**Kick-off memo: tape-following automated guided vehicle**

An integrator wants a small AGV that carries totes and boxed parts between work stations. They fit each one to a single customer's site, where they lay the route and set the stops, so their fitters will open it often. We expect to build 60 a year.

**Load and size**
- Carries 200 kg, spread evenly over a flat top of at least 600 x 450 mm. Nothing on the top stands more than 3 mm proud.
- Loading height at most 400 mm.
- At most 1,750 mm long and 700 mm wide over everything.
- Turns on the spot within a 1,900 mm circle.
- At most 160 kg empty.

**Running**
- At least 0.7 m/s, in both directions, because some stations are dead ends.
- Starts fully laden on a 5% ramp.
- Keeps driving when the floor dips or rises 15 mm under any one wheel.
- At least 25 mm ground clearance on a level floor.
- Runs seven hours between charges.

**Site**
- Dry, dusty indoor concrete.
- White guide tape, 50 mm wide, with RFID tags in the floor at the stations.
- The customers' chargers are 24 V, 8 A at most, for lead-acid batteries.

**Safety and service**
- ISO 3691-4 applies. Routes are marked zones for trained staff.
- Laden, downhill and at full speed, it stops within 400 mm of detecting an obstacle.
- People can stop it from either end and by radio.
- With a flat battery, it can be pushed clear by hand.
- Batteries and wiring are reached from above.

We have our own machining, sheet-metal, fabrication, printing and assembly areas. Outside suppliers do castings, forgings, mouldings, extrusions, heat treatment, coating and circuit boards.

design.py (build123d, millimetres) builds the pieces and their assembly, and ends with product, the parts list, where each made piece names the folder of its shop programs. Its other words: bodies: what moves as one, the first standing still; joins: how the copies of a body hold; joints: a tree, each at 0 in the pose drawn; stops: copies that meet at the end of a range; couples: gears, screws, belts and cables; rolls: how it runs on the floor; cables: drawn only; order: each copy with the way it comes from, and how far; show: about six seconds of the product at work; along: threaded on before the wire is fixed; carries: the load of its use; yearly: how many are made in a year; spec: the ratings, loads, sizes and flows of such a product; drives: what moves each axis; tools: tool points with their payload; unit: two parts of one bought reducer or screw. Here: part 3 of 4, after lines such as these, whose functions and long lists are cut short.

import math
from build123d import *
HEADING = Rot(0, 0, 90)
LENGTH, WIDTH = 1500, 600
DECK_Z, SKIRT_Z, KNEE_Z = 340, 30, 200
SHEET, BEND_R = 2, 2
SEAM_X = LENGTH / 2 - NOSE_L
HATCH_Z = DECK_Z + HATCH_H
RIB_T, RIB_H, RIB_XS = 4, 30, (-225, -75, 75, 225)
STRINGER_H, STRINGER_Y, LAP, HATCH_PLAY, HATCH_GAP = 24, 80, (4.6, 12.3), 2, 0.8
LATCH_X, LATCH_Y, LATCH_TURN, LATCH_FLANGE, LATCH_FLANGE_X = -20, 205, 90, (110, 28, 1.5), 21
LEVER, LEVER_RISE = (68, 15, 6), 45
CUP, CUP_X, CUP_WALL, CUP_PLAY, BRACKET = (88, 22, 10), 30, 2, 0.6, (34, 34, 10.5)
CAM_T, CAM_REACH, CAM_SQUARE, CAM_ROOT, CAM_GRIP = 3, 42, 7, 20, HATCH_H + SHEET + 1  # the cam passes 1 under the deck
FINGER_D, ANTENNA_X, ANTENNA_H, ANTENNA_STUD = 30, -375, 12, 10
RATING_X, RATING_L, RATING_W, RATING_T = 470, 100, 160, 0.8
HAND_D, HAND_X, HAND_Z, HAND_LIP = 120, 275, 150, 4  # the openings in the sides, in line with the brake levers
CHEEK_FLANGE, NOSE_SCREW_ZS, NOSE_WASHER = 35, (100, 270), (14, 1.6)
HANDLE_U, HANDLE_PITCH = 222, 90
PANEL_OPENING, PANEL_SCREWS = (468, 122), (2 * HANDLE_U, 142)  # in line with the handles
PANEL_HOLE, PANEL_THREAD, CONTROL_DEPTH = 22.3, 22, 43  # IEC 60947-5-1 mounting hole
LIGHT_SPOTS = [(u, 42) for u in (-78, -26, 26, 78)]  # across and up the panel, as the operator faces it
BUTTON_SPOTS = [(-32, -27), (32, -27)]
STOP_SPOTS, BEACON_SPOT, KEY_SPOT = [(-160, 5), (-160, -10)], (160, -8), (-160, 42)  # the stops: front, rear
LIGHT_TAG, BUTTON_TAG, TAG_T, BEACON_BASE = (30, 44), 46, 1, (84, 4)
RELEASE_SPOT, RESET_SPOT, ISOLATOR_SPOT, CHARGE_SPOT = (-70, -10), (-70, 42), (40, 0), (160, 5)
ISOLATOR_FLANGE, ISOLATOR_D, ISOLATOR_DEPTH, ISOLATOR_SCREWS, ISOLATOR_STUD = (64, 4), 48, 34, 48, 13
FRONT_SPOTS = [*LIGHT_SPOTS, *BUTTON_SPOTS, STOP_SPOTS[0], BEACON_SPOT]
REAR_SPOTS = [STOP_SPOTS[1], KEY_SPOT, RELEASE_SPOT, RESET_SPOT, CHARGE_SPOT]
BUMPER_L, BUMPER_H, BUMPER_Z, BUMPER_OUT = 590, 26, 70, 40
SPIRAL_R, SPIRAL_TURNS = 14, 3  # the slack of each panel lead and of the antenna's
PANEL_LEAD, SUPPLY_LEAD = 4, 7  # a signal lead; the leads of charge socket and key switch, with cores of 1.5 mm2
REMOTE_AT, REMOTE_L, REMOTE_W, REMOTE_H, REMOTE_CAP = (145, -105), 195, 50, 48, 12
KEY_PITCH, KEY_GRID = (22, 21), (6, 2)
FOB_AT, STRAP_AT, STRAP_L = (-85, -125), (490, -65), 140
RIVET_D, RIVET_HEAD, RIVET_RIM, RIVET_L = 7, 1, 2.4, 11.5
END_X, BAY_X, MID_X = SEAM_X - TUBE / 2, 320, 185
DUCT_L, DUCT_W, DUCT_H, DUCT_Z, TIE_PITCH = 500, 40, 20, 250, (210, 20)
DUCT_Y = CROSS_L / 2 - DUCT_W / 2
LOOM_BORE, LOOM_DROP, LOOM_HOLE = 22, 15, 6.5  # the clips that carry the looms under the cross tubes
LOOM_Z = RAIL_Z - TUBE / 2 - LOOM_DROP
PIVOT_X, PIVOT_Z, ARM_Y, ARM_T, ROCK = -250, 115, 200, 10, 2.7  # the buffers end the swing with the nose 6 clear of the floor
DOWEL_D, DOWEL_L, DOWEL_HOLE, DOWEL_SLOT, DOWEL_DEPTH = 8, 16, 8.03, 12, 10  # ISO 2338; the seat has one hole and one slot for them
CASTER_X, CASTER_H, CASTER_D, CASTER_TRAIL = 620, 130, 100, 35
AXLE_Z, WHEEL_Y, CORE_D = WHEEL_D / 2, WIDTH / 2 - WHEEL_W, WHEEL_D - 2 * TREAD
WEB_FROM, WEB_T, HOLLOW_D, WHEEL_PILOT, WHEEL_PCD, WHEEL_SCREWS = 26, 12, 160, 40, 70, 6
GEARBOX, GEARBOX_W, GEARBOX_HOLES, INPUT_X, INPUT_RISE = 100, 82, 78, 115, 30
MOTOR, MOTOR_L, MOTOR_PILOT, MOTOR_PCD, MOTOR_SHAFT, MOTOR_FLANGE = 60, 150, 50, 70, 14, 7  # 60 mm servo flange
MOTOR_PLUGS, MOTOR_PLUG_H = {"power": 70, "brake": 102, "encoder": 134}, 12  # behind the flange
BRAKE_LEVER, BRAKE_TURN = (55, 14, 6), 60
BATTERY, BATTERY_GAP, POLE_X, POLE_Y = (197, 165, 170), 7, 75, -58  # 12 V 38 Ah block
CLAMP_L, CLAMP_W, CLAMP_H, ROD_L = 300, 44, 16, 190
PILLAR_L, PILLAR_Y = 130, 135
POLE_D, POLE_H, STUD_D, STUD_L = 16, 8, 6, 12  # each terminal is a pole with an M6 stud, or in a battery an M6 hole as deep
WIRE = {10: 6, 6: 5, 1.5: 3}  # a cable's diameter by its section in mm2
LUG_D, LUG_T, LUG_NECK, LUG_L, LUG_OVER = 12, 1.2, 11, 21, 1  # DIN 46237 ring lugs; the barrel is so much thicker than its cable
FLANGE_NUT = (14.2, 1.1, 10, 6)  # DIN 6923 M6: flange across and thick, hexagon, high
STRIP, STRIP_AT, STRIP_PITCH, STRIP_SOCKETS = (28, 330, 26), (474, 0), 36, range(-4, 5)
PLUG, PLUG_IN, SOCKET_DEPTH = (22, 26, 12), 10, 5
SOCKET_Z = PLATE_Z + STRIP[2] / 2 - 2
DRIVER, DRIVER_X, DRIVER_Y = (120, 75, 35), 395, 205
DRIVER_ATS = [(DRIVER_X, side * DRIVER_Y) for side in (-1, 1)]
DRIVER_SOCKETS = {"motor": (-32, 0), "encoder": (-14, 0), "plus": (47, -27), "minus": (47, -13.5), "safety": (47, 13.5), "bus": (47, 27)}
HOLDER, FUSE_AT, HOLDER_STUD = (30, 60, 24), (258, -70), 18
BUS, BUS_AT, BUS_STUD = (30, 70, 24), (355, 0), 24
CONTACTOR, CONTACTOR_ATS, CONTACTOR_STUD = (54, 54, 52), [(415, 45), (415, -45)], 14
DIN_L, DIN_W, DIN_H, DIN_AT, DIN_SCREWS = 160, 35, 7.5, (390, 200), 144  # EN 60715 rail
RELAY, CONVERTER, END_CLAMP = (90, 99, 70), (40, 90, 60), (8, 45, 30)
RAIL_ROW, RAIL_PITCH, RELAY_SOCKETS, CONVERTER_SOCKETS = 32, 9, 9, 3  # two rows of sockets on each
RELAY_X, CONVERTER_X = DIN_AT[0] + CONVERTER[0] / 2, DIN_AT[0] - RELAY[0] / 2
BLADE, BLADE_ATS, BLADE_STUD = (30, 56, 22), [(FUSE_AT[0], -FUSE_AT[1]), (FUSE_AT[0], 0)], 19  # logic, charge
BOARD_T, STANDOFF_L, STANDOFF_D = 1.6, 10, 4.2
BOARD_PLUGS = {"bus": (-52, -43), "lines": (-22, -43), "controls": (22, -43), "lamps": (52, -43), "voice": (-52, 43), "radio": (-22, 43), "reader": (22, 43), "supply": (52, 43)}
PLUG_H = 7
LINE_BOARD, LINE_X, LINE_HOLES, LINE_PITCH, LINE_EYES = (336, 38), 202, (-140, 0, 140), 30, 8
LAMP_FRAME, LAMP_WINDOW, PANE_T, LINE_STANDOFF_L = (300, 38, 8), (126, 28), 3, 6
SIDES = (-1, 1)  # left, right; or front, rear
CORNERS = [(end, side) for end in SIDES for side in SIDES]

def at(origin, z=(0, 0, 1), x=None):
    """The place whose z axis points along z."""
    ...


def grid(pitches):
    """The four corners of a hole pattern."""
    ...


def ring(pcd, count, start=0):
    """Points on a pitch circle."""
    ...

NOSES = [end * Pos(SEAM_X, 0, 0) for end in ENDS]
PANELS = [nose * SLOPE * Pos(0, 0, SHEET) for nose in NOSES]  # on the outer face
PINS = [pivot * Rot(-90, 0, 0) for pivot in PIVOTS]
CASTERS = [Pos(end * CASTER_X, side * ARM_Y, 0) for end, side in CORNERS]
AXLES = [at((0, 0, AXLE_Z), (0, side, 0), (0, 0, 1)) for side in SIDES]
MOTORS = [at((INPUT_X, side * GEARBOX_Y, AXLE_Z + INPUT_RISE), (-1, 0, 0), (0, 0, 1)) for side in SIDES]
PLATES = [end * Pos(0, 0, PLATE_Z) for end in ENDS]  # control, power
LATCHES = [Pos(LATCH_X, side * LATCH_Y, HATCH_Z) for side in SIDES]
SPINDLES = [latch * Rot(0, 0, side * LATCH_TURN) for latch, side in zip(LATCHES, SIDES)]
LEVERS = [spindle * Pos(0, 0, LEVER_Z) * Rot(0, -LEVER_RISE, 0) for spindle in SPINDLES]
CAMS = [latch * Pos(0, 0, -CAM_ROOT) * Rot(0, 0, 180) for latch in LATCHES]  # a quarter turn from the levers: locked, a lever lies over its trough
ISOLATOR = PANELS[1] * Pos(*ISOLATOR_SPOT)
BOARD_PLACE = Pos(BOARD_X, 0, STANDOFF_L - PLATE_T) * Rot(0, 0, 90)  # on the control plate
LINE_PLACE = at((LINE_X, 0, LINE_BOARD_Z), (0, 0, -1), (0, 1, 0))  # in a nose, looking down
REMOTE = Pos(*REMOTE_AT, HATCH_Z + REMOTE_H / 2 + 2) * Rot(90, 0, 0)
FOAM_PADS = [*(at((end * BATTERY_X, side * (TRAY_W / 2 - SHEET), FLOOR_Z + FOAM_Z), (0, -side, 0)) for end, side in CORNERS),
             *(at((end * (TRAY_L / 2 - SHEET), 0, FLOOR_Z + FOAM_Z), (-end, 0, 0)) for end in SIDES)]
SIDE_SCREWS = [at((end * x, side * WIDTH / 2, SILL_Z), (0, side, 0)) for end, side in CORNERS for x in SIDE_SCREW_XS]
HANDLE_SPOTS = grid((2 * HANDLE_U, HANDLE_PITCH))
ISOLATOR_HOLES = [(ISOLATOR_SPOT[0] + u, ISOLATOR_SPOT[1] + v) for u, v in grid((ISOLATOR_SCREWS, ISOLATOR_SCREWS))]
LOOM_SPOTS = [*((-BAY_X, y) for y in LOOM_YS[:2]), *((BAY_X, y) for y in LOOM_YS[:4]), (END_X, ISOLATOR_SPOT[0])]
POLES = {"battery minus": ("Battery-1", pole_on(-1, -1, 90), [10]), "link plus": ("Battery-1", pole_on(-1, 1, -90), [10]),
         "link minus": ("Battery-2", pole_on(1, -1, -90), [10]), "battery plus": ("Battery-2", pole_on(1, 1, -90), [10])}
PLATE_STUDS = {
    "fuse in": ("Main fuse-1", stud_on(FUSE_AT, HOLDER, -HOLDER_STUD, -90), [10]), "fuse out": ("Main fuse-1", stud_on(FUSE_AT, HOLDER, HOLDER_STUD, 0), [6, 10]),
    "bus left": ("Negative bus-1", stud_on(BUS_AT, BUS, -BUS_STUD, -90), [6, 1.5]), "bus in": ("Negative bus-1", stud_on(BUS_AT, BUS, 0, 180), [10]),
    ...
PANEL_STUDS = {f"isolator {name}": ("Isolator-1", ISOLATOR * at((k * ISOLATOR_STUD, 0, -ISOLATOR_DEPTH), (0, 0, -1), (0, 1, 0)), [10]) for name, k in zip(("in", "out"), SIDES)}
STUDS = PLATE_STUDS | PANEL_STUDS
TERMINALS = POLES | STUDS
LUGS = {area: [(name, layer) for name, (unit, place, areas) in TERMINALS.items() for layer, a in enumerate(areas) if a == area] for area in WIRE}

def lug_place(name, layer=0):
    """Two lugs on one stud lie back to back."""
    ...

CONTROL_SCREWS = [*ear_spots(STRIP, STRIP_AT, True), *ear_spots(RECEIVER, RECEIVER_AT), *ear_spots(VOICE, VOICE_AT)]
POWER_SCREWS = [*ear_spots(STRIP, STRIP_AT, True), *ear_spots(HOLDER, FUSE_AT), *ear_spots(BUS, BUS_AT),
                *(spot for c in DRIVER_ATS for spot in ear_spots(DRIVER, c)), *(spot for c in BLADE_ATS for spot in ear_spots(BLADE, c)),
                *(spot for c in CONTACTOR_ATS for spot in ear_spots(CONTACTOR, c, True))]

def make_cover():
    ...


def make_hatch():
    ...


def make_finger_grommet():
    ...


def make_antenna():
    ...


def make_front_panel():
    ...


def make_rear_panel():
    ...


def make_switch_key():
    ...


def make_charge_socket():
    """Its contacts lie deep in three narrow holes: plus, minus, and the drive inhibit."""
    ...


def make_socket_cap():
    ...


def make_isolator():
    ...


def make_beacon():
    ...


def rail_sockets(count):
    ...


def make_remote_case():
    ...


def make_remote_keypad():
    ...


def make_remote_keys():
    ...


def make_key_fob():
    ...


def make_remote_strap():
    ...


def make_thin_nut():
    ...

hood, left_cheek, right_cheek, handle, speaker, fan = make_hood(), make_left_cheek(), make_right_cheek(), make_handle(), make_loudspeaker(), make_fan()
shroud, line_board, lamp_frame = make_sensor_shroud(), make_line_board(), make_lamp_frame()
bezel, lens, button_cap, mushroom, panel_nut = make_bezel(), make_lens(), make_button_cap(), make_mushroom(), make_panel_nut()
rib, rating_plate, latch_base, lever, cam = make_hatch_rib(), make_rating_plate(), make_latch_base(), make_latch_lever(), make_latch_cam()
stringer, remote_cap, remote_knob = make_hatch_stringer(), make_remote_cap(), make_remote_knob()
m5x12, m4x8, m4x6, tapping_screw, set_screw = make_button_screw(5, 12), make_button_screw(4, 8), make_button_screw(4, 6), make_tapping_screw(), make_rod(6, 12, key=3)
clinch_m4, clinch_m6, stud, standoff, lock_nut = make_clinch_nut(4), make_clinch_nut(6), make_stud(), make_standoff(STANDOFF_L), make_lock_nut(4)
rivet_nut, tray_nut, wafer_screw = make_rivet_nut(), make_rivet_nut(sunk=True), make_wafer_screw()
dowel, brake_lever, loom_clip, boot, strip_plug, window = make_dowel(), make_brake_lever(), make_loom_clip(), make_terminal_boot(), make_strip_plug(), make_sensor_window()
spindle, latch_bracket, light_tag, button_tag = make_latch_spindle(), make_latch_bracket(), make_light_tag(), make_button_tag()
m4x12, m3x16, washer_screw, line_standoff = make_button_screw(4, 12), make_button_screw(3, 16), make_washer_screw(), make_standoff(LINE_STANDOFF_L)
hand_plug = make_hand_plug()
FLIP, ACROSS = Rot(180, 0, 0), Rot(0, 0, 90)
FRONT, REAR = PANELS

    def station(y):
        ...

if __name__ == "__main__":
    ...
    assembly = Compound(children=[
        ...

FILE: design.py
        *[nose * LINE_PLACE * station(BOARD_T) * lamp_frame for nose in NOSES],  # Lamp frame
        *[nose * LINE_PLACE * station(BOARD_T + LAMP_FRAME[2]) * window for nose in NOSES],  # Sensor window
        *[nose * LINE_PLACE * Pos(x, 0, BOARD_T + LAMP_FRAME[2] + PANE_T) * m3x16 for nose in NOSES for x in LINE_HOLES],  # Lamp screw, nylon patch

        FRONT * make_front_panel(),  # Front panel-1
        REAR * make_rear_panel(),  # Rear panel-1
        *[place * Pos(*spot) * m4x8 for place in PANELS for spot in grid(PANEL_SCREWS)],  # Panel screw, thread lock
        *[place * Pos(k * HANDLE_U, 0) * handle for place in PANELS for k in SIDES],  # Handle
        *[place * Pos(*spot, -SHEET) * FLIP * m5x12 for place in PANELS for spot in HANDLE_SPOTS],  # Handle screw, thread lock
        *[FRONT * Pos(*spot) * light_tag for spot in LIGHT_SPOTS],  # Light tag
        *[FRONT * Pos(*spot, TAG_T) * bezel for spot in LIGHT_SPOTS],  # Pilot light
        FRONT * Pos(*LIGHT_SPOTS[0], TAG_T) * lens,  # Red lens-1
        FRONT * Pos(*LIGHT_SPOTS[1], TAG_T) * lens,  # White lens-1
        FRONT * Pos(*LIGHT_SPOTS[2], TAG_T) * lens,  # Green lens-1
        FRONT * Pos(*LIGHT_SPOTS[3], TAG_T) * lens,  # Yellow lens-1
        *[FRONT * Pos(*spot) * button_tag for spot in BUTTON_SPOTS],  # Button tag
        *[FRONT * Pos(*spot, TAG_T) * bezel for spot in BUTTON_SPOTS],  # Push button
        *[FRONT * Pos(*spot, TAG_T) * button_cap for spot in BUTTON_SPOTS],  # Button cap
        *[place * Pos(*spot) * bezel for place, spot in zip(PANELS, STOP_SPOTS)],  # Emergency stop button
        *[place * Pos(*spot) * mushroom for place, spot in zip(PANELS, STOP_SPOTS)],  # Stop mushroom
        FRONT * Pos(*BEACON_SPOT) * make_beacon(),  # Beacon-1
        REAR * Pos(*KEY_SPOT) * bezel,  # Key switch-1
        REAR * Pos(*KEY_SPOT) * make_switch_key(),  # Switch key-1
        REAR * Pos(*CHARGE_SPOT) * make_charge_socket(),  # Charge socket-1
        REAR * Pos(*CHARGE_SPOT) * make_socket_cap(),  # Socket cap-1
        REAR * Pos(*RELEASE_SPOT) * bezel,  # Brake release button-1
        REAR * Pos(*RELEASE_SPOT) * button_cap,  # Release cap-1
        REAR * Pos(*RESET_SPOT) * bezel,  # Reset button-1
        REAR * Pos(*RESET_SPOT) * button_cap,  # Reset cap-1
        ISOLATOR * make_isolator(),  # Isolator-1
        *[REAR * Pos(*spot, ISOLATOR_FLANGE[1]) * m4x12 for spot in ISOLATOR_HOLES],  # Isolator screw
        *[REAR * Pos(*spot, -SHEET) * FLIP * lock_nut for spot in ISOLATOR_HOLES],  # Isolator nut
        *[FRONT * Pos(*spot, -SHEET) * FLIP * panel_nut for spot in FRONT_SPOTS],  # Front panel nut
        *[REAR * Pos(*spot, -SHEET) * FLIP * panel_nut for spot in REAR_SPOTS],  # Rear panel nut

        Pos(0, 0, 0) * make_cover(),  # Cover-1
        *[place * wafer_screw for place in SIDE_SCREWS],  # Cover screw, thread lock
        *[at((HAND_X, side * WIDTH / 2, HAND_Z), (0, side, 0)) * hand_plug for side in SIDES],  # Hand plug
        *[Pos(end * RATING_X, 0, DECK_Z) * rating_plate for end in SIDES],  # Rating plate
        Pos(ANTENNA_X, 0, DECK_Z) * make_antenna(),  # Antenna-1
        Pos(ANTENNA_X, 0, DECK_Z - SHEET) * FLIP * make_thin_nut(),  # Antenna nut-1
        station(HATCH_Z) * make_hatch(),  # Hatch-1
        *[Pos(x, 0, HATCH_Z - SHEET) * rib for x in RIB_XS],  # Hatch rib
        *[Pos(0, side * STRINGER_Y, HATCH_Z - SHEET) * stringer for side in SIDES],  # Hatch stringer
        station(HATCH_Z) * make_finger_grommet(),  # Finger grommet-1
        *[place * latch_base for place in LATCHES],  # Latch base
        *[place * station(-SHEET - BRACKET[2]) * latch_bracket for place in LATCHES],  # Latch bracket
        *[place * station(-SHEET - BRACKET[2]) * FLIP * panel_nut for place in LATCHES],  # Latch nut
        *[place * spindle for place in SPINDLES],  # Latch spindle
        *[place * lever for place in LEVERS],  # Latch lever
        *[place * cam for place in CAMS],  # Latch cam
        *[place * station(-CAM_T) * FLIP * m5x12 for place in CAMS],  # Cam screw, thread lock

        REMOTE * make_remote_case(),  # Remote case-1
        *[REMOTE * Pos(k * (REMOTE_L + REMOTE_CAP) / 2, 0, 0) * remote_cap for k in SIDES],  # Remote cap
        REMOTE * Pos(0, 0, REMOTE_W / 2) * make_remote_keypad(),  # Remote keypad-1
        REMOTE * Pos(0, 0, REMOTE_W / 2) * make_remote_keys(),  # Remote keys-1
        REMOTE * Pos(REMOTE_L / 2 - 14, KEY_PITCH[1] / 2 + 1, REMOTE_W / 2) * remote_knob,  # Remote stop-1
        REMOTE * Pos(REMOTE_L / 2 - 14, -KEY_PITCH[1] / 2 - 1, REMOTE_W / 2) * remote_knob,  # Remote switch-1
        Pos(*FOB_AT, HATCH_Z) * make_key_fob(),  # Key fob-1
        Pos(*STRAP_AT, DECK_Z + RATING_T) * make_remote_strap(),  # Remote strap-1
    ])
    assembly.location = HEADING


# ---------------------------------------------------------------- Product: words used below
def listed(name):
    """Machine screws, pillars and the rod are locked; those that touch ABS or acrylic by a nylon patch, since thread lock cracks these."""
    if not name.lower().endswith(("screw", "pillar", "rod")) or name in ("Grille screw", "Isolator screw"):
        return name
    return name + (", nylon patch" if name in ("Control unit screw", "Lamp screw", "Reader pillar", "Reader screw", "Battery rod") else ", thread lock")


def copies(name, count, block=0):
    """The names of count copies of a piece; block 1 gives the next count, and so on."""
    return [f"{listed(name)}-{block * count + k + 1}" for k in range(count)]


def each(block, *names, **counts):
    """One copy of each name, and so many of each keyword, that belong to one side or end."""
    return [f"{listed(name)}-{block + 1}" for name in names] + [c for name, n in counts.items() for c in copies(name.replace("_", " "), n, block)]


def made(name, material, finish):
    return name, {"folder": name.lower().replace(" ", "_"), "material": material, "finish": finish}


def bought(name, what, finish, grams=None, **more):
    return listed(name), {"bought": what, "finish": finish, **({"grams": grams} if grams else {}), **more}


def thread(male, d, pitch, start, end):
    return {"male": male, "d": d, "pitch": pitch, "from": list(start), "to": list(end)}


def stud_threads(size, *ys):
    return [thread(True, STUD_D, 1, (0, y, size[2] + POLE_H), (0, y, size[2] + POLE_H + STUD_L)) for y in ys]


def headed(vector):
    """A point or direction of the vehicle, as it stands on the floor."""
    return [round(v, 4) for v in (HEADING * Pos(*vector)).position]


def put(names, way=(0, 0, 1), travel=60):
    return {"put": [names] if isinstance(names, str) else names, "from": headed(way), "travel": travel}


def steer(names, *moves):
    """Put in by several straight moves, listed from the place outward."""
    return {"put": names, "path": [headed(move) for move in moves]}


def point(place, *xyz):
    return (place * Pos(*xyz)).position


def way_of(place, *xyz):
    return [round(v, 6) for v in point(place, *xyz) - place.position]

ORANGE, BLACK, ZINC, DARK = "#dc5a0a paint", "black paint", "zinc steel", "blackened steel"
PLASTIC, GREY, RED = "black plastic", "light grey plastic", "#c8141a plastic"
S235, DC01, C45, AL6061, AL5052 = "mild steel S235", "steel DC01", "steel C45", "aluminium 6061-T6", "aluminium 5052-H32"
SIDE_NAMES, CASTER_NAMES = ("left", "right"), ("front left", "front right", "rear left", "rear right")
ARMS = ("left rocker", "right rocker", "caster beam")
MOTOR_UNIT = "brushless servo motor 24 V 200 W, 0.64 N m, 3000 rpm, 60 flange, with 1024-line sin/cos safety encoder and spring brake 1.3 N m with a hand-release lever and its switch"
GEAR_UNIT = "hypoid right-angle gearbox 40:1, 100 frame, hollow shaft 25"
WHEEL_UNIT = "drive wheel 200 x 50, cast polyurethane 92 Shore A bonded to an aluminium centre, 400 kg, 40 pilot, six holes on 70"
CASTER_UNIT = "swivel plate caster 100 x 32, polyurethane, ball bearings, 150 kg"
LIGHT_UNIT, BUTTON_UNIT = "22 mm LED pilot light 24 V 0.4 W", "22 mm push button switch 24 V, a make and a break contact"
STOP_UNIT, KEY_UNIT = "22 mm emergency stop button, 40 mushroom, two break contacts", "22 mm key switch 24 V 6 A"
LATCH_UNIT, REMOTE_UNIT = "flush lift-and-turn quarter-turn latch with detents, set for either hand", "hand-held radio remote, 12 keys and a stop, with its own cells"
STRIP_UNIT = "feed-through plug strip, nine eight-pole sockets with their coded locking plugs, 10 A"
BARREL = [thread(True, PANEL_THREAD, 1.5, (0, 0, 0), (0, 0, -16))]
PILLAR = {"threads": [thread(True, 5, 0.8, (0, 0, 0), (0, 0, -8)), thread(False, 5, 0.8, (0, 0, PILLAR_L), (0, 0, PILLAR_L - 12))], "material": "free-cutting steel 11SMnPb30"}
LUG_NAMES = {10: "Large lug", 6: "Medium lug", 1.5: "Small lug"}
WASHER_SCREW = [thread(True, 6, 1, (0, 0, 0), (0, 0, NOSE_WASHER[1] - 12))]
PANEL_NUT = {"threads": [thread(False, PANEL_THREAD, 1.5, (0, 0, 5), (0, 0, 0))], "material": "brass C360"}
GEARBOX_THREADS = [*(thread(False, 8, 1.25, (x, k * GEARBOX_W / 2, z), (x, k * (GEARBOX_W / 2 - 16), z)) for k in SIDES for x, z in grid((GEARBOX_HOLES, GEARBOX_HOLES))),
                   *(thread(False, 5, 0.8, (INPUT_X, y, INPUT_RISE + z), (INPUT_X - 13, y, INPUT_RISE + z)) for y, z in ring(MOTOR_PCD, 4, 45))]

PIECES = dict([
    *(made(name, S235, BLACK) for name in ("Top rail", "Sill", "Post", "End post", "Cross tube", "Floor tube", "Tray tube", "Doubler tube", "Spine tube", "Bridge tube", "Deck gusset", "Pivot pad")),
    *(made(name, DC01, BLACK) for name in ("Wheel guard", "Cable duct", "Sensor shroud")),
    *(made(name, S235, "dark grey paint") for name in ("Rocker", "Caster beam", "Caster pad", "Pivot boss")),
    *(made(name, DC01, ORANGE) for name in ("Cover", "Hatch", "Hood", "Left cheek", "Right cheek", "Front panel", "Rear panel")),
    *(made(name, C45, DARK) for name in ("Pivot pin", "Axle", "Hub", "Axle spacer", "End washer")),
    *(made(name, AL6061, "aluminium") for name in ("Pivot seat", "Bearing housing")),
    *(made(name, AL5052, "aluminium") for name in ("Control plate", "Power plate", "Rating plate")),
    *(made(name, DC01, ZINC) for name in ("Battery tray", "Battery clamp")),
    *(made(name, "FR4", "green plastic") for name in ("Control board", "Line sensor board")),
    made("Hatch rib", S235, ORANGE), made("Hatch stringer", S235, ORANGE), made("Bumper beam", S235, ORANGE),
    made("Bumper channel", "aluminium 6063-T6", "black anodised aluminium"),
    made("Lamp frame", "acrylic", PLASTIC), made("Sensor window", "acrylic", "#ffb428 plastic"),
    made("Hand plug", "TPU", "black rubber"),

    bought("Motor", MOTOR_UNIT, BLACK, 1350, material=AL6061), bought("Motor rotor", MOTOR_UNIT, "steel", 350, material=C45),
    bought("Brake lever", MOTOR_UNIT, "#c8141a paint", 30, material=AL6061),
    bought("Wheel core", WHEEL_UNIT, "#1c1c1c anodised aluminium", 1870, material=AL6061), bought("Tyre", WHEEL_UNIT, "#4a3a1e rubber", 280, material="TPU"),
    bought("Gearbox", GEAR_UNIT, "#2a5caa paint", 2300, material="aluminium A380", threads=GEARBOX_THREADS),
    bought("Gearbox output", GEAR_UNIT, "steel", 400, material=C45), bought("Gearbox input", GEAR_UNIT, "steel", 300, material=C45),
    bought("Bearing inner ring", "BEARING 6205", "steel"), bought("Bearing outer ring", "BEARING 6205", "steel"),  # sealed, 2RS; balls and seals are left out
    bought("Key", "parallel key DIN 6885 A 8 x 7 x 22", "steel", 9, material=C45),
    bought("Dowel", f"ISO2338 {DOWEL_D}x{DOWEL_L}", "steel"),
    bought("Bush", "flanged plain bearing 20 x 25 x 20, oiled bronze", "bronze", 32, material="sintered bronze"),
    bought("Buffer", "rubber buffer 25 x 10 with M6 stud", "black rubber", 14, material="rubber NR", threads=[thread(True, 6, 1, (0, 0, 0), (0, 0, -10))]),
    bought("Caster plate", CASTER_UNIT, ZINC, 480, material=S235), bought("Caster fork", CASTER_UNIT, ZINC, 340, material=S235),
    bought("Caster wheel", CASTER_UNIT, "#3a2a20 plastic", 300, material="PA6"),
    bought("Battery", "sealed lead-acid battery 12 V 38 Ah", "dark grey plastic", 12000, material="ABS",
           threads=[thread(False, STUD_D, 1, (k * POLE_X, POLE_Y, BATTERY[2] + POLE_H), (k * POLE_X, POLE_Y, BATTERY[2] + POLE_H - STUD_L)) for k in SIDES]),
    bought("Foam pad", "self-adhesive foam tape 18 x 3", "black rubber", 1, material="foam"),
    *(bought(name, "insulating boot for an M6 terminal, with a side spout", "black rubber", 5, material="rubber EPDM") for name in ("Pole cap", "Stud boot")),
    *(bought(name, f"insulated ring lug DIN 46237, M6, {area} mm2", "tin", WIRE[area] - 2, material="copper") for area, name in LUG_NAMES.items()),
    bought("Terminal nut", "serrated flange nut DIN 6923 M6", ZINC, 3, material="cold-heading steel C10C", threads=[thread(False, STUD_D, 1, (0, 0, FLANGE_NUT[3]), (0, 0, 0))]),
    bought("Pole bolt", "socket cap screw M6 x 12 with captive spring washer 14", ZINC, 6, material="bolt steel 23MnB4", threads=WASHER_SCREW),
    bought("Servo driver", "servo driver 24 V, 12 A rated, 35 A peak, RS-485, with soft start and two-channel safe torque off", "#30343a paint", 350, material=AL6061),
    bought("Contactor", "DC contactor 100 A, coil 24 V 2 W with suppressor, and a mirror contact", PLASTIC, 200, material="PA6-GF30", threads=stud_threads(CONTACTOR, -CONTACTOR_STUD, CONTACTOR_STUD)),
    bought("Main fuse", "bolt-down fuse 40 A 32 V in its holder", PLASTIC, 50, material="PA6-GF30", threads=stud_threads(HOLDER, -HOLDER_STUD, HOLDER_STUD)),
    bought("Negative bus", "bus bar 100 A, three M6 studs", PLASTIC, 70, material="PA6-GF30", threads=stud_threads(BUS, -BUS_STUD, 0, BUS_STUD)),
    bought("Isolator", "panel-mount battery isolator switch 100 A 48 V", RED, 150, material="PA6-GF30",
           threads=[thread(True, STUD_D, 1, (k * ISOLATOR_STUD, 0, -ISOLATOR_DEPTH - POLE_H), (k * ISOLATOR_STUD, 0, -ISOLATOR_DEPTH - POLE_H - STUD_L)) for k in SIDES]),
    bought("Junction strip", STRIP_UNIT, "#3c9a50 plastic", 180, material="PA6"), bought("Strip plug", STRIP_UNIT, "dark grey plastic", 8, material="PA6"),
    bought("Safety relay", "modular two-channel safety relay 24 V 8 W, PL d: 32 inputs (8k2 edges, reset, contactor feedback), speed monitor for two sin/cos encoders, "
           "eight 2 A safe outputs and eight signal outputs", "#e8c010 plastic", 600, material="PA6"),
    bought("Converter", "isolated DC/DC converter to 24 V 60 W, which cuts off under 21 V", GREY, 220, material="PC"),
    *(bought(f"{name} fuse", f"blade fuse {amps} A 32 V in a holder with two studs", PLASTIC, 30, material="PA6-GF30", threads=stud_threads(BLADE, -BLADE_STUD, BLADE_STUD))
      for name, amps in (("Logic", 5), ("Charge", 10))),
    bought("End clamp", "end clamp for a 35 rail", GREY, 10, material="PA6"),
    bought("Radio receiver", "radio receiver 433 MHz, 24 V 1 W, RS-485 and two stop relays, for an outside antenna", "dark grey plastic", 200, material="ABS"),
    bought("Voice module", "voice and tone module 24 V 6 W, RS-485", PLASTIC, 80, material="ABS"),
    bought("Marker reader", "RFID floor marker reader 24 V 2 W, RS-485, with steel-sleeved screw holes", "#e8c010 plastic", 250, material="ABS"),
    bought("DIN rail", f"mounting rail EN 60715 35 x 7.5, {DIN_L} long", ZINC, 55, material="galvanised steel DX51D"),
    bought("Obstacle sensor", "infrared obstacle scanner 24 V 3 W, 150 degrees, to 3 m, not safety rated: seven field sets on three inputs; stop, slow and fault outputs", PLASTIC, 250, material="ABS"),
    bought("Safety edge", f"safety edge switch 8k2, hollow, {BUMPER_OUT} high and {BUMPER_L} long, with its lead at one end cap", "black rubber", 260, material="rubber EPDM"),
    bought("Loudspeaker", "loudspeaker 110 mm, 8 ohm 3 W", PLASTIC, 220, material="ABS"),
    bought("Fan", "axial fan 110 x 25, 24 V 2 W, with finger guard", PLASTIC, 130, material="PBT-GF30"),
    bought("Antenna", "low-profile outside antenna 433 MHz, M12 stud", PLASTIC, 15, material="ABS", threads=[thread(True, 12, 1.75, (0, 0, 0), (0, 0, -ANTENNA_STUD))]),
    bought("Pilot light", LIGHT_UNIT, "chrome", 25, threads=BARREL),
    *(bought(f"{name} lens", LIGHT_UNIT, finish, 4, material="PC") for name, finish in (("Red", RED), ("White", "#c4d2cc plastic"), ("Green", "#30e090 plastic"), ("Yellow", "#e8c010 plastic"))),
    bought("Push button", BUTTON_UNIT, "chrome", 30, threads=BARREL), bought("Button cap", BUTTON_UNIT, "#1e7a32 plastic", 4, material="PC"),
    bought("Emergency stop button", STOP_UNIT, "chrome", 40, threads=BARREL), bought("Stop mushroom", STOP_UNIT, RED, 12, material="PC"),
    bought("Key switch", KEY_UNIT, "chrome", 40, threads=BARREL), bought("Switch key", KEY_UNIT, PLASTIC, 8),
    bought("Beacon", "flashing LED beacon 24 V 2 W, 22 mm stem", "#96100e plastic", 90, material="PC", threads=BARREL),
    bought("Charge socket", "three-pole panel socket 10 A, 22 mm, with shrouded female contacts", PLASTIC, 30, material="PA6", threads=BARREL),
    bought("Socket cap", "dust cap for the charge socket", "black rubber", 3, material="rubber EPDM"),
    bought("Brake release button", BUTTON_UNIT, "chrome", 30, threads=BARREL), bought("Release cap", BUTTON_UNIT, PLASTIC, 4, material="PC"),
    bought("Reset button", BUTTON_UNIT, "chrome", 30, threads=BARREL), bought("Reset cap", BUTTON_UNIT, "#1c3c8c plastic", 4, material="PC"),
    bought("Light tag", "legend plate 30 x 44 for a 22 mm panel part", "aluminium", 3, material=AL5052),
    bought("Button tag", "legend plate 46 x 46 for a 22 mm panel part", "#2c5a24 plastic", 2, material="ABS"),
    bought("Handle", "bridge handle, 90 centres, M5 inserts", PLASTIC, 22, material="PA6-GF30", threads=[thread(False, 5, 0.8, (0, k * HANDLE_PITCH / 2, 0), (0, k * HANDLE_PITCH / 2, 12)) for k in SIDES]),
    bought("Latch base", LATCH_UNIT, BLACK, 70, material="zinc", threads=[thread(True, PANEL_THREAD, 1.5, (0, 0, -CUP[2]), (0, 0, 0.2 - CAM_ROOT))]),
    bought("Latch spindle", LATCH_UNIT, BLACK, 20, material="zinc", threads=[thread(False, 5, 0.8, (0, 0, 0.2 - CAM_ROOT - CAM_T), (0, 0, 14 - CAM_ROOT - CAM_T))]),
    bought("Latch lever", LATCH_UNIT, BLACK, 38, material="zinc"),
    bought("Latch bracket", "mounting bracket for a flush latch", ZINC, 20, material=DC01),
    bought("Latch cam", "offset latch cam 42, square hole 7", ZINC, 23, material=DC01),
    bought("Finger grommet", "rubber grommet for a 30 hole", "black rubber", 2, material="rubber EPDM"),
    bought("Lead grommet", "rubber grommet for an 8 hole", "black rubber", 1, material="rubber EPDM"),
    bought("Loom clip", "push-mount cable clip 22, for a 6.5 hole", GREY, 3, material="PA6"),
    bought("Lead clip", "self-adhesive stand-off cable clip", PLASTIC, 2, material="PA6"),
    *(bought(f"Remote {name}", REMOTE_UNIT, finish, grams, material="PA6-GF30") for name, finish, grams in (
        ("case", "#c8500a plastic", 220), ("cap", PLASTIC, 15), ("keypad", PLASTIC, 8), ("keys", GREY, 12), ("stop", RED, 4), ("switch", PLASTIC, 4))),
    bought("Key fob", "magnetic start key of the remote", "#40141a plastic", 15, material="ABS"),
    bought("Remote strap", "padded wrist strap of the remote", "black fabric", 15, material="fabric"),

    *(bought(name, "ISO4762 M8x25", DARK) for name in ("Seat screw", "End screw", "Wheel screw")),
    bought("Caster screw", "ISO4762 M8x16", DARK), bought("Housing screw", "ISO4762 M8x30", DARK),
    bought("Motor screw", "ISO4762 M5x16", DARK), bought("Set screw", "ISO4026 M6x12", DARK), bought("Reader screw", "ISO4762 M5x20", ZINC),
    bought("Nose screw", "socket cap screw M6 x 12 with captive washer 14", ZINC, 6, material="bolt steel 23MnB4", threads=WASHER_SCREW),
    bought("Isolator screw", "ISO7380 M4x12", ZINC), bought("Isolator nut", "ISO10511 M4", ZINC),
    *(bought(name, "ISO7380 M5x12", ZINC) for name in ("Tray screw", "Plate screw", "Handle screw", "Cam screw")),
    *(bought(name, "ISO7380 M4x8", ZINC) for name in ("Control unit screw", "Power unit screw")), bought("Rail screw", "ISO7380 M4x6", ZINC),
    bought("Cover screw", "wafer-head socket screw M5 x 12", ORANGE, 2, material="bolt steel 23MnB4", threads=[thread(True, 5, 0.8, (0, 0, 0), (0, 0, -12))]),
    bought("Panel screw", "ISO7380 M4x8", ORANGE), bought("Grille screw", "TAPPING 4.2x13", "#8c2c08 paint"),
    bought("Board screw", "ISO4762 M3x6", ZINC), bought("Bumper screw", "ISO4762 M3x6", ZINC), bought("Lamp screw", "ISO7380 M3x16", ZINC),
    bought("Battery rod", f"ROD M6x{ROD_L}", ZINC), bought("Clamp nut", "ISO7040 M6", ZINC), bought("Lock nut", "ISO10511 M4", ZINC), bought("Antenna nut", "ISO4035 M12", ZINC),
    bought("Tray clinch nut", "CLINCH M6", ZINC), bought("Nose clinch nut", "CLINCH M6", ZINC), bought("Panel clinch nut", "CLINCH M4", ZINC),
    bought("Stud", "STUD M4x12", ORANGE), bought("Board standoff", "STANDOFF M3x10", ZINC), bought("Sensor standoff", "STANDOFF M3x6", ZINC),
    *(bought(f"{name} rivet nut", f"blind rivet nut M5, knurled, {head} head", ZINC, 2, material="cold-heading steel C10C", threads=[thread(False, 5, 0.8, (0, 0, top), (0, 0, -RIVET_L))])
      for name, head, top in (("Sill", "flat", RIVET_HEAD), ("Tray", "countersunk", 0), ("Floor", "flat", RIVET_HEAD))),
    *(bought(name, "hexagon pillar M5 x 130, male and female", ZINC, 86, **PILLAR) for name in ("Pillar", "Reader pillar")),
    *(bought(name, "panel nut M22 x 1.5", "chrome", 10, **PANEL_NUT) for name in ("Front panel nut", "Rear panel nut", "Latch nut")),
])

# ---------------------------------------------------------------- Product: bodies and joints
REMOTE_PARTS = each(0, "Remote case", "Remote keypad", "Remote keys", "Remote stop", "Remote switch", Remote_cap=2)
BODIES = {"frame": ["Sill-1"]}
for k, side in enumerate(SIDE_NAMES):
    BODIES[f"{side} rocker"] = (each(k, "Rocker", "Pivot boss", "Caster pad", "Caster plate", "Bearing housing", "Gearbox", "Motor", Bush=2, Bearing_outer_ring=2)
                                + [c for name in ("Caster screw", "Housing screw", "Motor screw") for c in copies(name, 4, k)])
    BODIES[f"{side} wheel"] = (each(k, "Axle", "Hub", "Wheel core", "Tyre", "Gearbox output", Bearing_inner_ring=2, Axle_spacer=2, Key=2, End_washer=2)
                               + copies("End screw", 2, k) + copies("Wheel screw", WHEEL_SCREWS, k))
    BODIES[f"{side} rotor"] = each(k, "Motor rotor", "Gearbox input")
    BODIES[f"{side} brake release"] = each(k, "Brake lever")
    BODIES[f"{side} latch"], BODIES[f"{side} lever"] = each(k, "Latch spindle", "Latch cam", "Cam screw"), each(k, "Latch lever")
BODIES["caster beam"] = ["Caster beam-1", *each(2, "Pivot boss", Bush=2), *each(1, Caster_pad=2, Caster_plate=2), *copies("Caster screw", 8, 1)]
for k, name in enumerate(CASTER_NAMES):
    BODIES[f"{name} fork"], BODIES[f"{name} caster"] = each(k, "Caster fork"), each(k, "Caster wheel")
BODIES["hatch"] = [*each(0, "Hatch", "Finger grommet", "Key fob", Hatch_rib=4, Hatch_stringer=2, Latch_base=2, Latch_bracket=2, Latch_nut=2), *REMOTE_PARTS]


def hinge(name, on, moves, where, axis, **more):
    return {"name": name, "type": "hinge", "on": on, "moves": moves, "at": headed(where), "axis": headed(axis), **more}


# The arms let the drive wheels follow a dip or bump of 20 between the casters; on a level floor they stay at 0.
# The body stands on pivots 250 ahead of the axle, where the drive wheels still carry 43% of the weight.
JOINTS = [hinge(arm, "frame", arm, pin.position, way_of(pin, 0, 0, 1), range=[-ROCK, ROCK], holds_by="load") for arm, pin in zip(ARMS, PINS)]
for k, side in enumerate(SIDE_NAMES):
    JOINTS += [hinge(f"{side} wheel", ARMS[k], f"{side} wheel", point(AXLES[k], 0, 0, WHEEL_Y), (0, -1, 0)),
               hinge(f"{side} rotor", ARMS[k], f"{side} rotor", MOTORS[k].position, (1, 0, 0)),
               hinge(f"{side} brake release", ARMS[k], f"{side} brake release", point(MOTORS[k], 0, 0, -MOTOR_L), (-SIDES[k], 0, 0), range=[0, BRAKE_TURN], holds_by=each(k, "Motor", "Brake lever"))]
for k, name in enumerate(CASTER_NAMES):
    JOINTS += [hinge(f"{name} swivel", ARMS[min(k, 2)], f"{name} fork", point(CASTERS[k], 0, 0, CASTER_H), (0, 0, 1)),
               hinge(f"{name} caster", f"{name} fork", f"{name} caster", point(CASTERS[k], CASTER_TRAIL, 0, CASTER_D / 2), (0, -1, 0))]
# The hatch lifts off once both latches stand at 0, as drawn. Locked, their levers fold flat, and the load can go on.
JOINTS += [{"name": "hatch", "type": "slide", "on": "frame", "moves": "hatch", "at": [0, 0, HATCH_Z], "axis": [0, 0, 1], "range": [0, 60], "loose": True}]
for k, side in enumerate(SIDE_NAMES):
    JOINTS += [hinge(f"{side} latch", "hatch", f"{side} latch", LATCHES[k].position, (0, 0, -SIDES[k]), range=[0, LATCH_TURN], holds_by=each(k, "Latch base", "Latch spindle")),
               hinge(f"{side} lever", f"{side} latch", f"{side} lever", LEVERS[k].position, way_of(LEVERS[k], 0, 1, 0), range=[0, LEVER_RISE],
                     after={f"{side} latch": LATCH_TURN}, holds_by=each(k, "Latch spindle", "Latch lever"))]
STOPS = [{"joint": arm, "at": end * ROCK, "between": [plate, copies("Buffer", 2, k)[end > 0]]}
         for k, (arm, plate) in enumerate(zip(ARMS, ("Rocker-1", "Rocker-2", "Caster beam-1"))) for end in SIDES]


# ---------------------------------------------------------------- Product: joins. Frame and rockers are MIG welded, skins TIG welded.
def joined(kind, first, *others):
    return [[first, other, kind] for other in others]


# "crimp" is a rivet nut set with its tool, and "press" on a clinch nut, stud or standoff is clinching; the upset metal isn't drawn
JOINS = []
for k, (end, side) in enumerate(CORNERS):
    e, s = end > 0, side > 0
    JOINS += joined("weld", f"Sill-{k + 1}", *each(k, "Post", "End post"), *each(s, "Wheel guard"), *each(e, "Tray tube", Floor_tube=2))
    JOINS += joined("weld", f"Top rail-{s + 1}", *each(k, "Post", "End post"), *each(e, Cross_tube=2)) + joined("weld", f"Post-{k + 1}", *each(s, "Cable duct"))
    JOINS += joined("crimp", f"Sill-{k + 1}", *each(k, Sill_rivet_nut=2)) + joined("weld", ("Rocker-1", "Rocker-2", "Caster beam-1")[min(k, 2)], *each(k, "Caster pad"))
for tube, block in ((2, 0), (1, 1), (3, 2), (4, 3)):
    JOINS += joined("crimp", f"Floor tube-{tube}", *each(block, Floor_rivet_nut=2))
JOINS += joined("weld", "Doubler tube-1", "Sill-3", "Sill-4", "Floor tube-4")
JOINS += joined("weld", "Tray tube-1", *copies("Pivot pad", 2)) + joined("weld", "Floor tube-2", *copies("Pivot pad", 2))
for k, plate in enumerate(("Rocker-1", "Rocker-2", "Caster beam-1")):
    JOINS += joined("weld", plate, *each(k, "Pivot boss")) + joined("press", f"Pivot boss-{k + 1}", *each(k, Bush=2)) + joined("press", f"Pivot pad-{k + 1}", *each(k, Dowel=2))
for k in range(2):
    n = k + 1
    JOINS += joined("weld", f"Bridge tube-{n}", *copies("Tray tube", 2)) + joined("weld", f"Bridge tube-{n + 2}", f"Post-{n}", f"Post-{n + 2}", f"Wheel guard-{n}")
    JOINS += joined("weld", f"Spine tube-{n}", "Floor tube-3", "Doubler tube-1") + joined("weld", f"Spine tube-{n + 2}", "Floor tube-4", "Pivot pad-3")
    JOINS += joined("weld", f"Top rail-{n}", *each(k, Deck_gusset=4))
    JOINS += joined("crimp", f"Tray tube-{n}", *each(k, Tray_rivet_nut=2))
    JOINS += joined("press", f"Axle-{n}", *each(k, Bearing_inner_ring=2, Key=2))  # the keys are tapped into P9 slots, drawn size on size
    JOINS += joined("weld", f"Hood-{n}", *each(k, "Left cheek", "Right cheek")) + joined("press", f"Hood-{n}", *each(k, Stud=4, Panel_clinch_nut=4))
    JOINS += joined("weld", f"Bumper beam-{n}", *each(k, "Hood", "Left cheek", "Right cheek"))
    JOINS += joined("press", f"Left cheek-{n}", *each(2 * k, Nose_clinch_nut=2)) + joined("press", f"Right cheek-{n}", *each(2 * k + 1, Nose_clinch_nut=2))
    JOINS += joined("press", f"Sensor shroud-{n}", *each(k, Sensor_standoff=3)) + joined("press", f"Bumper channel-{n}", f"Safety edge-{n}")
    JOINS += joined("snap", f"Lead grommet-{n}", f"Hood-{n}") + joined("glue", "Cover-1", f"Rating plate-{n}")
    JOINS += joined("snap", f"Hand plug-{n}", "Cover-1")
    JOINS += [[cheek, clip, "glue"] for cheek, clip in zip(each(k, "Left cheek", "Right cheek"), each(k, Lead_clip=2))]
    JOINS += joined("press", f"Battery-{n}", *each(k, Pole_cap=2))
JOINS += joined("weld", "Hatch-1", *copies("Hatch rib", 4), *copies("Hatch stringer", 2)) + joined("snap", "Finger grommet-1", "Hatch-1") + joined("press", "Battery tray-1", "Tray clinch nut-1")
JOINS += joined("glue", "Battery tray-1", *copies("Foam pad", len(FOAM_PADS)))
JOINS += joined("press", "Control plate-1", *copies("Board standoff", 6)) + [[f"{unit}-1", "DIN rail-1", "snap"] for unit in ("Safety relay", "Converter")]
JOINS += [[clamp, "DIN rail-1", "snap"] for clamp in copies("End clamp", 2)]  # each is then screwed tight against sliding
JOINS += [[clip, f"Cross tube-{(-END_X, -BAY_X, BAY_X, END_X).index(x) + 1}", "snap"] for clip, (x, y) in zip(copies("Loom clip", len(LOOM_SPOTS)), LOOM_SPOTS)]
JOINS += [[unit, boot, "press"] for (unit, place, areas), boot in zip(STUDS.values(), copies("Stud boot", len(STUDS)))] + joined("press", "Charge socket-1", "Socket cap-1")
# Remote, fob and strap lie loose on the deck, and are taken off before a load goes on.
JOINS += [["Remote cap-1", "Hatch-1", "rests"], ["Remote cap-2", "Hatch-1", "rests"], ["Key fob-1", "Hatch-1", "rests"], ["Remote strap-1", "Rating plate-2", "rests"]]

# ---------------------------------------------------------------- Product: order of assembly
# Frame, arms, noses and hatch are coated after their last weld, and the harness is laid, its lugs crimped on, before the cover goes on; neither is a step
DOWNWARD = (0, 0, -1)


def pivot_steps(k, plate, pads):
    along, back = way_of(PINS[k], 0, 0, 1), way_of(PINS[k], 0, 0, -1)
    bushes = copies("Bush", 2, k)
    return [{"put": [plate]}, put(each(k, "Pivot boss"), along), put(pads, DOWNWARD), put(bushes[0], back), put(bushes[1], along),
            put(each(k, "Pivot seat"), DOWNWARD, 90), put(each(k, "Pivot pin"), back, 110), put(each(k, "Set screw"))]


def drive_steps(k):
    out, inward, (inner, outer) = (0, SIDES[k], 0), (0, -SIDES[k], 0), (2 * k, 2 * k + 1)
    return [
        {"group": f"axle {k + 1}", "steps": [{"put": each(k, "Axle")}, put(each(inner, "Bearing inner ring", "Bearing outer ring"), inward, 110),
                                             put(each(outer, "Bearing inner ring", "Bearing outer ring"), out)]},
        {"group": ARMS[k], "steps": [
            *pivot_steps(k, f"Rocker-{k + 1}", each(k, "Caster pad")), put(each(k, "Bearing housing"), out), put(f"@axle {k + 1}", inward, 110),
            put(each(inner, "Axle spacer"), inward, 100), put(each(outer, "Axle spacer"), out), put(each(k, Key=2), travel=20),
            put(each(k, "Gearbox", "Gearbox output", "Gearbox input"), inward, 100), put(copies("Housing screw", 4, k), out, 90), put(each(k, "Hub"), out),
            put(each(inner, "End washer"), inward), put(each(inner, "End screw"), inward), put(each(outer, "End washer"), out), put(each(outer, "End screw"), out),
            put(each(k, "Motor", "Motor rotor", "Brake lever"), (1, 0, 0)), put(copies("Motor screw", 4, k), (1, 0, 0), 160)]},
        steer([f"@{ARMS[k]}"], (0, 0, 55), (0, -55 * SIDES[k], 0), (-830, 0, 0)),  # through the open front of the frame
    ]


def terminal_steps(names, way=(0, 0, 1), travel=30):
    """The cables' lugs go on first, the nuts or bolts next, and the boots last."""
    layers = [[f"{LUG_NAMES[area]}-{n + 1}" for area, lugs in LUGS.items() for n, (name, layer) in enumerate(lugs) if name in names and layer == k] for k in range(2)]
    row, fasteners = (POLES, ("Pole bolt", "Pole cap")) if names is POLES else (STUDS, ("Terminal nut", "Stud boot"))
    return [put(step, way, travel) for step in (*layers, *([f"{piece}-{n + 1}" for n, name in enumerate(row) if name in names] for piece in fasteners)) if step]


def nose_steps(k):
    out, inward, normal, under = way_of(NOSES[k], 1, 0, 0), way_of(NOSES[k], -1, 0, 0), way_of(PANELS[k], 0, 0, 1), way_of(PANELS[k], 0, 0, -1)
    left, right = way_of(NOSES[k], 0, -1, 0), way_of(NOSES[k], 0, 1, 0)
    grille, panel_name = ("Loudspeaker", "Fan")[k], ("Front panel", "Rear panel")[k]
    controls = [[*([f"Pilot light-{n + 1}", f"{colour} lens-1"] for n, colour in enumerate(("Red", "White", "Green", "Yellow"))), *(each(n, "Push button", "Button cap") for n in range(2)), ["Beacon-1"]],
                [["Key switch-1", "Switch key-1"], ["Brake release button-1", "Release cap-1"], ["Reset button-1", "Reset cap-1"], ["Charge socket-1"], ["Socket cap-1"]]][k]
    first = [[put(copies("Light tag", 4) + copies("Button tag", 2), normal)],
             [put("Isolator-1", normal), put(copies("Isolator screw", 4), normal), put(copies("Isolator nut", 4), under), *terminal_steps(PANEL_STUDS, under)]][k]
    return [
        *({"group": f"{name.lower()} {k + 1}", "steps": [{"put": each(k, name)}, put(each(2 * k + n, Nose_clinch_nut=2), out, 20)]} for n, name in enumerate(("Left cheek", "Right cheek"))),
        {"group": f"line sensor {k + 1}", "steps": [{"put": each(k, "Sensor shroud")}, put(each(k, Sensor_standoff=3)), put(each(k, "Line sensor board"), DOWNWARD),
                                                    put(each(k, "Lamp frame"), DOWNWARD), put(each(k, "Sensor window"), DOWNWARD), put(each(k, Lamp_screw=3), DOWNWARD)]},
        {"group": f"nose {k + 1}", "steps": [
            {"put": each(k, "Hood")}, put(each(k, Stud=4), out), put(each(k, Panel_clinch_nut=4), under, 20), put(each(k, "Bumper beam"), inward),
            put(f"@left cheek {k + 1}", left), put(f"@right cheek {k + 1}", right), put(each(2 * k, "Lead clip"), right), put(each(2 * k + 1, "Lead clip"), left),
            put(each(k, "Lead grommet"), out), put(each(k, "Bumper channel"), out), put(each(k, Bumper_screw=7), inward), put(each(k, "Safety edge"), left, BUMPER_L),
            put(each(k, "Obstacle sensor"), inward), put(f"@line sensor {k + 1}", inward), put(each(k, Lock_nut=4), inward),
            put(f"{grille}-1", right), put(each(2 * k, Grille_screw=4), left), put(f"{grille}-2", left), put(each(2 * k + 1, Grille_screw=4), right)]},
        {"group": panel_name.lower(), "steps": [
            {"put": [f"{panel_name}-1"]}, put(each(k, Handle=2), normal), put(each(k, Handle_screw=4), under), *first,
            *(put(unit, normal) for unit in (*controls, each(k, "Emergency stop button", "Stop mushroom"))), put(copies(f"{panel_name} nut", len((FRONT_SPOTS, REAR_SPOTS)[k])), under)]},
        put(f"@nose {k + 1}", out, 220), *(steer(each(2 * k + n, Nose_screw=2), Vector(inward) * 60, Vector(way) * 60) for n, way in enumerate((left, right))),
        put(f"@{panel_name.lower()}", normal), put(each(k, Panel_screw=4), normal),
    ]


ORDER = [
    {"put": ["Floor tube-4"]}, put("Sill-3", (0, -1, 0)), put("Sill-4", (0, 1, 0)), put(["Doubler tube-1", "Floor tube-3", "Tray tube-2"]), put(copies("Spine tube", 4)), put(copies("Wheel guard", 2), (-1, 0, 0)),
    put(copies("Sill", 2), (-1, 0, 0)), put(["Floor tube-1", "Floor tube-2", "Tray tube-1"]), put(copies("Pivot pad", 3)), put(copies("Post", 4) + copies("End post", 4)), put(copies("Bridge tube", 4), travel=120),
    put(copies("Cable duct", 2), travel=100), put(copies("Top rail", 2)), put(copies("Cross tube", 4)), put(copies("Deck gusset", 8)),
    *(put(each(k, Sill_rivet_nut=2), (0, side, 0)) for k, (end, side) in enumerate(CORNERS)), put(copies("Tray rivet nut", 4) + copies("Floor rivet nut", 8)), put(copies("Buffer", 6) + copies("Dowel", 6)),
    *drive_steps(0), *drive_steps(1),
    {"group": ARMS[2], "steps": pivot_steps(2, "Caster beam-1", copies("Caster pad", 2, 1))}, put(f"@{ARMS[2]}"), put(copies("Seat screw", 12), DOWNWARD),
    *(put(each(k, "Caster plate", "Caster fork", "Caster wheel"), DOWNWARD, 130) for k in range(4)), put(copies("Caster screw", 16), DOWNWARD, 130),
    *(step for k, side in enumerate(SIDES) for step in (put(each(k, "Wheel core", "Tyre"), (0, side, 0)), put(copies("Wheel screw", WHEEL_SCREWS, k), (0, side, 0)))),
    {"group": "tray", "steps": [{"put": ["Battery tray-1"]}, put("Tray clinch nut-1", DOWNWARD), put(copies("Foam pad", len(FOAM_PADS)))]},
    put("@tray", travel=300), put(copies("Tray screw", 4)), put(each(0, "Battery rod")), put(copies("Pillar", 8), travel=20),
    {"group": "control deck", "steps": [
        {"put": ["Control plate-1"]}, put(copies("Board standoff", 6), DOWNWARD), put(copies("Reader pillar", 2), DOWNWARD),
        put("Control board-1"), put(copies("Board screw", 6)), put(each(0, "Junction strip", Strip_plug=len(STRIP_SOCKETS))), put(each(0, "Radio receiver", "Voice module", "DIN rail")),
        put(copies("Control unit screw", len(CONTROL_SCREWS)) + copies("Rail screw", 2)), put("Converter-1"), put("End clamp-1")]},
    {"group": "power deck", "steps": [
        {"put": ["Power plate-1"]}, put(each(1, "Junction strip", Strip_plug=len(STRIP_SOCKETS))), put(each(0, "Main fuse", "Logic fuse", "Charge fuse", "Negative bus", Servo_driver=2, Contactor=2)),
        put(copies("Power unit screw", len(POWER_SCREWS)))]},
    *(steer([f"@{name} deck"], (0, 0, 5), (480 * end, 0, 0)) for name, end in zip(("control", "power"), SIDES)), put(copies("Plate screw", 8), travel=20),  # in from the ends, like drawers
    put("Safety relay-1", travel=140), put("End clamp-2", travel=140), put("Marker reader-1", DOWNWARD), put(copies("Reader screw", 2), DOWNWARD), put(copies("Loom clip", len(LOOM_SPOTS)), DOWNWARD, 10),
    *nose_steps(0), *nose_steps(1), *terminal_steps(PLATE_STUDS),
    {"group": "cover", "steps": [{"put": ["Cover-1"]}, put(copies("Rating plate", 2) + ["Antenna-1"]), put("Antenna nut-1", DOWNWARD)]},
    put("@cover", travel=320), *(put(each(k, Cover_screw=2), (0, side, 0)) for k, (end, side) in enumerate(CORNERS)),
    *(put(each(k, "Hand plug"), (0, side, 0)) for k, side in enumerate(SIDES)),  # after the cover, since their lips would catch on the top rails
    put(copies("Battery", 2), travel=300), put("Battery clamp-1", travel=110), put("Clamp nut-1", travel=110), *terminal_steps(POLES, travel=110),
    {"group": "hatch", "steps": [
        {"put": ["Hatch-1"]}, put(copies("Hatch stringer", 2), DOWNWARD), put(copies("Hatch rib", 4), DOWNWARD), put("Finger grommet-1"), *(put(each(k, "Latch base", "Latch spindle", "Latch lever")) for k in range(2)),
        put(copies("Latch bracket", 2), DOWNWARD), put(copies("Latch nut", 2), DOWNWARD), put(copies("Latch cam", 2), DOWNWARD), put(copies("Cam screw", 2), DOWNWARD)]},
    put("@hatch"), put(REMOTE_PARTS), put(["Key fob-1", "Remote strap-1"]),
]


# ---------------------------------------------------------------- Product: cables
def bends(d, *corners):
    """The points and ways of a cable along straight runs, with bends of a good three diameters' radius."""
    points = [Vector(p) for p in corners]
    ways = [(b - a).normalized() for a, b in zip(points, points[1:])]
    through = [(points[0], ways[0])]
    for corner, before, after in zip(points[1:], ways, ways[1:]):
        reach = 3.2 * d * math.tan(math.radians(before.get_angle(after)) / 2)
        through += [(corner - before * reach, before), (corner + after * reach, after)] if reach > 1 else []
    return [*through, (points[-1], ways[-1])]


def laid(d, finish, through, start="frame"):
    """Plugs other than the noses' are left out"""
    return {"d": d, "finish": finish, "through": [["frame" if k else start, headed(p), headed(w)] for k, (p, w) in enumerate(through)]}


def cable(d, finish, *corners, start="frame"):
    return laid(d, finish, bends(d, *corners), start)


def spiral(d, finish, before, after):
    """A lead with a sprung coil, which stands on a level run between its two rows of corners. It pays out 260 or more, and takes it up again."""
    head, up, radius = bends(d, *before), Vector(0, 0, 1), SPIRAL_R * max(1, d / PANEL_LEAD)
    (foot, way), quarters = head[-1], [k * math.pi / 2 for k in range(1, 4 * SPIRAL_TURNS + 1)]
    advance = up.cross(way) * ((d + 0.5) / (2 * math.pi))
    coil = [(foot + (way * math.sin(a) + up * (1 - math.cos(a))) * radius + advance * a, way * math.cos(a) + up * math.sin(a)) for a in quarters]
    end = coil.pop()[0]
    return laid(d, finish, [*head, *coil, *bends(d, end, end + way * radius, *after)])


def upward(socket, z):
    """The corners of a cable that rises from a socket to the height z."""
    return [socket, Vector(socket.X, socket.Y, z)]


def from_lug(name, layer=0, straight=20):
    """The corners of a cable that leaves a terminal's lug, straight out through the spout of its boot."""
    axis = (WIRE[TERMINALS[name][2][layer]] + LUG_OVER) / 2
    return [point(lug_place(name, layer), x, 0, axis) for x in (LUG_L, LUG_L + straight)]


def link(d, finish, a, b, *between, **body):
    """From one end's corners to the other's."""
    return cable(d, finish, *a, *between, *b[::-1], **body)


def arch(d, finish, a, b, z, *between, **body):
    """Up from one socket to the height z, across, and down to the other."""
    return link(d, finish, upward(a, z), upward(b, z), *between, **body)


def on_plate(k, centre, x, y, z):
    return point(PLATES[k], centre[0] + x, centre[1] + y, z)


def socket_y(k, circuit):
    return STRIP_SOCKETS[CIRCUITS[k].index(circuit)] * STRIP_PITCH


def strip_top(k, circuit, shift=0):
    """Where a nose's circuit comes out on top of its strip; shift picks poles along the socket."""
    return on_plate(k, STRIP_AT, -6, socket_y(k, circuit) + shift, STRIP[2] - SOCKET_DEPTH)


def board_plug(name, shift=0):
    return point(PLATES[0] * BOARD_PLACE * Pos(shift, 0), *BOARD_PLUGS[name], BOARD_T + PLUG_H)


def relay(circuit):
    return on_plate(0, (RELAY_X, DIN_AT[1]), *rail_sockets(RELAY_SOCKETS)[RELAY_CIRCUITS.index(circuit)], DIN_H + RELAY[2] - SOCKET_DEPTH)


def converter(circuit):
    return on_plate(0, (CONVERTER_X, DIN_AT[1]), *rail_sockets(CONVERTER_SOCKETS)[CONVERTER_CIRCUITS.index(circuit)], DIN_H + CONVERTER[2] - SOCKET_DEPTH)


def driver_top(k, socket, shift=0):
    return on_plate(1, DRIVER_ATS[k], DRIVER_SOCKETS[socket][0] + shift, DRIVER_SOCKETS[socket][1], DRIVER[2] - SOCKET_DEPTH)


def clipped(x, y, z=LOOM_Z, way=1):
    """Straight through the loom clip at x, toward the rear or, with way -1, toward the front."""
    return [(x - 18 * way, y, z), (x + 18 * way, y, z)]


def forward(side, lane, front, x=DUCT_L / 2 - 20):
    """The corners from x in a duct, through the front clip, to a socket on the control plate; lane is the place in the bundle."""
    y, z, low = side * DUCT_Y + lane[0], LOOM_Z + lane[1], DUCT_Z + SHEET + LOOM_BORE / 2 + lane[1]
    return [(x, y, low), (20 - DUCT_L / 2, y, low), *clipped(-BAY_X, y, z, -1), *upward(front, z)[::-1]]


def loom(side, lane, d, finish, rear, front):
    """From a socket or a lug's corners on the power plate, through clip, duct and clip, to a socket on the control plate."""
    *before, last = rear if isinstance(rear, list) else [rear]
    z = LOOM_Z + lane[1]
    return cable(d, finish, *before, *upward(last, z), *clipped(BAY_X, side * DUCT_Y + lane[0], z, -1), *forward(side, lane, front))


def motor_plug(k, name, shift=0):
    return point(MOTORS[k], MOTOR / 2 + MOTOR_PLUG_H, 0, shift - MOTOR_PLUGS[name])

def to_strip(k, circuit):
    """The last corners of a nose's lead, into its circuit's plug."""
    y, back = socket_y(k, circuit), STRIP_AT[0] + STRIP[0] / 2 - PLUG_IN + PLUG[0] - SEAM_X
    return [point(NOSES[k], x, y, SOCKET_Z) for x in (0, back)]


def nose_lead(k, d, circuit, *corners):
    """From a part in a nose to its circuit's plug; the corners are in the nose's sizes."""
    return cable(d, SIGNAL, *(point(NOSES[k], *p) for p in corners), *to_strip(k, circuit))


def panel_lead(k, spot, circuit, raised=0, d=PANEL_LEAD):
    """Its coil lets the panel be lifted 200, so that a hand reaches the plugs through the opening."""
    back, corner = (point(PANELS[k], *spot, raised - CONTROL_DEPTH - depth) for depth in (0, 2.5 * d))
    return spiral(d, SIGNAL, (back, corner, corner + Vector(way_of(NOSES[k], -6 * d, 0, 0))), to_strip(k, circuit))


def isolator_lead(k, name, terminal, *between):
    """From a lug on the isolator, in a loop to the right that lets the panel be lifted 200, through the clip under the end of the deck."""
    mouth, z = from_lug(name)[0], LOOM_Z - SIDES[k] * PAIR
    out, back = mouth.X + mouth.Z - z, SEAM_X + 20
    return link(6, PLUS, [mouth, (out, mouth.Y, z)], terminal, (out, LOOP_Y, z), (back, LOOP_Y, z), (back, ISOLATOR_SPOT[0], z), (END_X - 18, ISOLATOR_SPOT[0], z), *between)


PLUS, MINUS, SIGNAL, POWER = "#c8141a rubber", "black rubber", "grey rubber", "#e07818 rubber"
LOW, MIDDLE, HIGH, OVER_ARM, PAIR, LOOP_Y = 252, 272, 284, 204, 3.5, 180
LANES = [(0, 0), *ring(9.2, 6), *ring(17.4, 12, 15)]  # in one clip: a lead of 5 in the middle, those of 4 and 3 round it
# The sockets of the front and the rear strip, of the safety relay and of the converter, in their order
CIRCUITS = [("left grille", "stop", "edge", "buttons", "scanner", "lamps", "line", "beacon", "right grille"),
            ("left grille", "stop", "edge", "key", "scanner", "buttons", "line", "charge", "right grille")]
RELAY_CIRCUITS = ("supply", "board", "radio stop", "drivers", "right brake", "right encoder", "front scanner", "front edge", "front stop",
                  "contactor 1", "contactor 2", "inhibit", "rear buttons", "left brake", "left encoder", "rear scanner", "rear edge", "rear stop")
CONVERTER_CIRCUITS = ("relay", "board", "common", "fans", "minus", "plus")
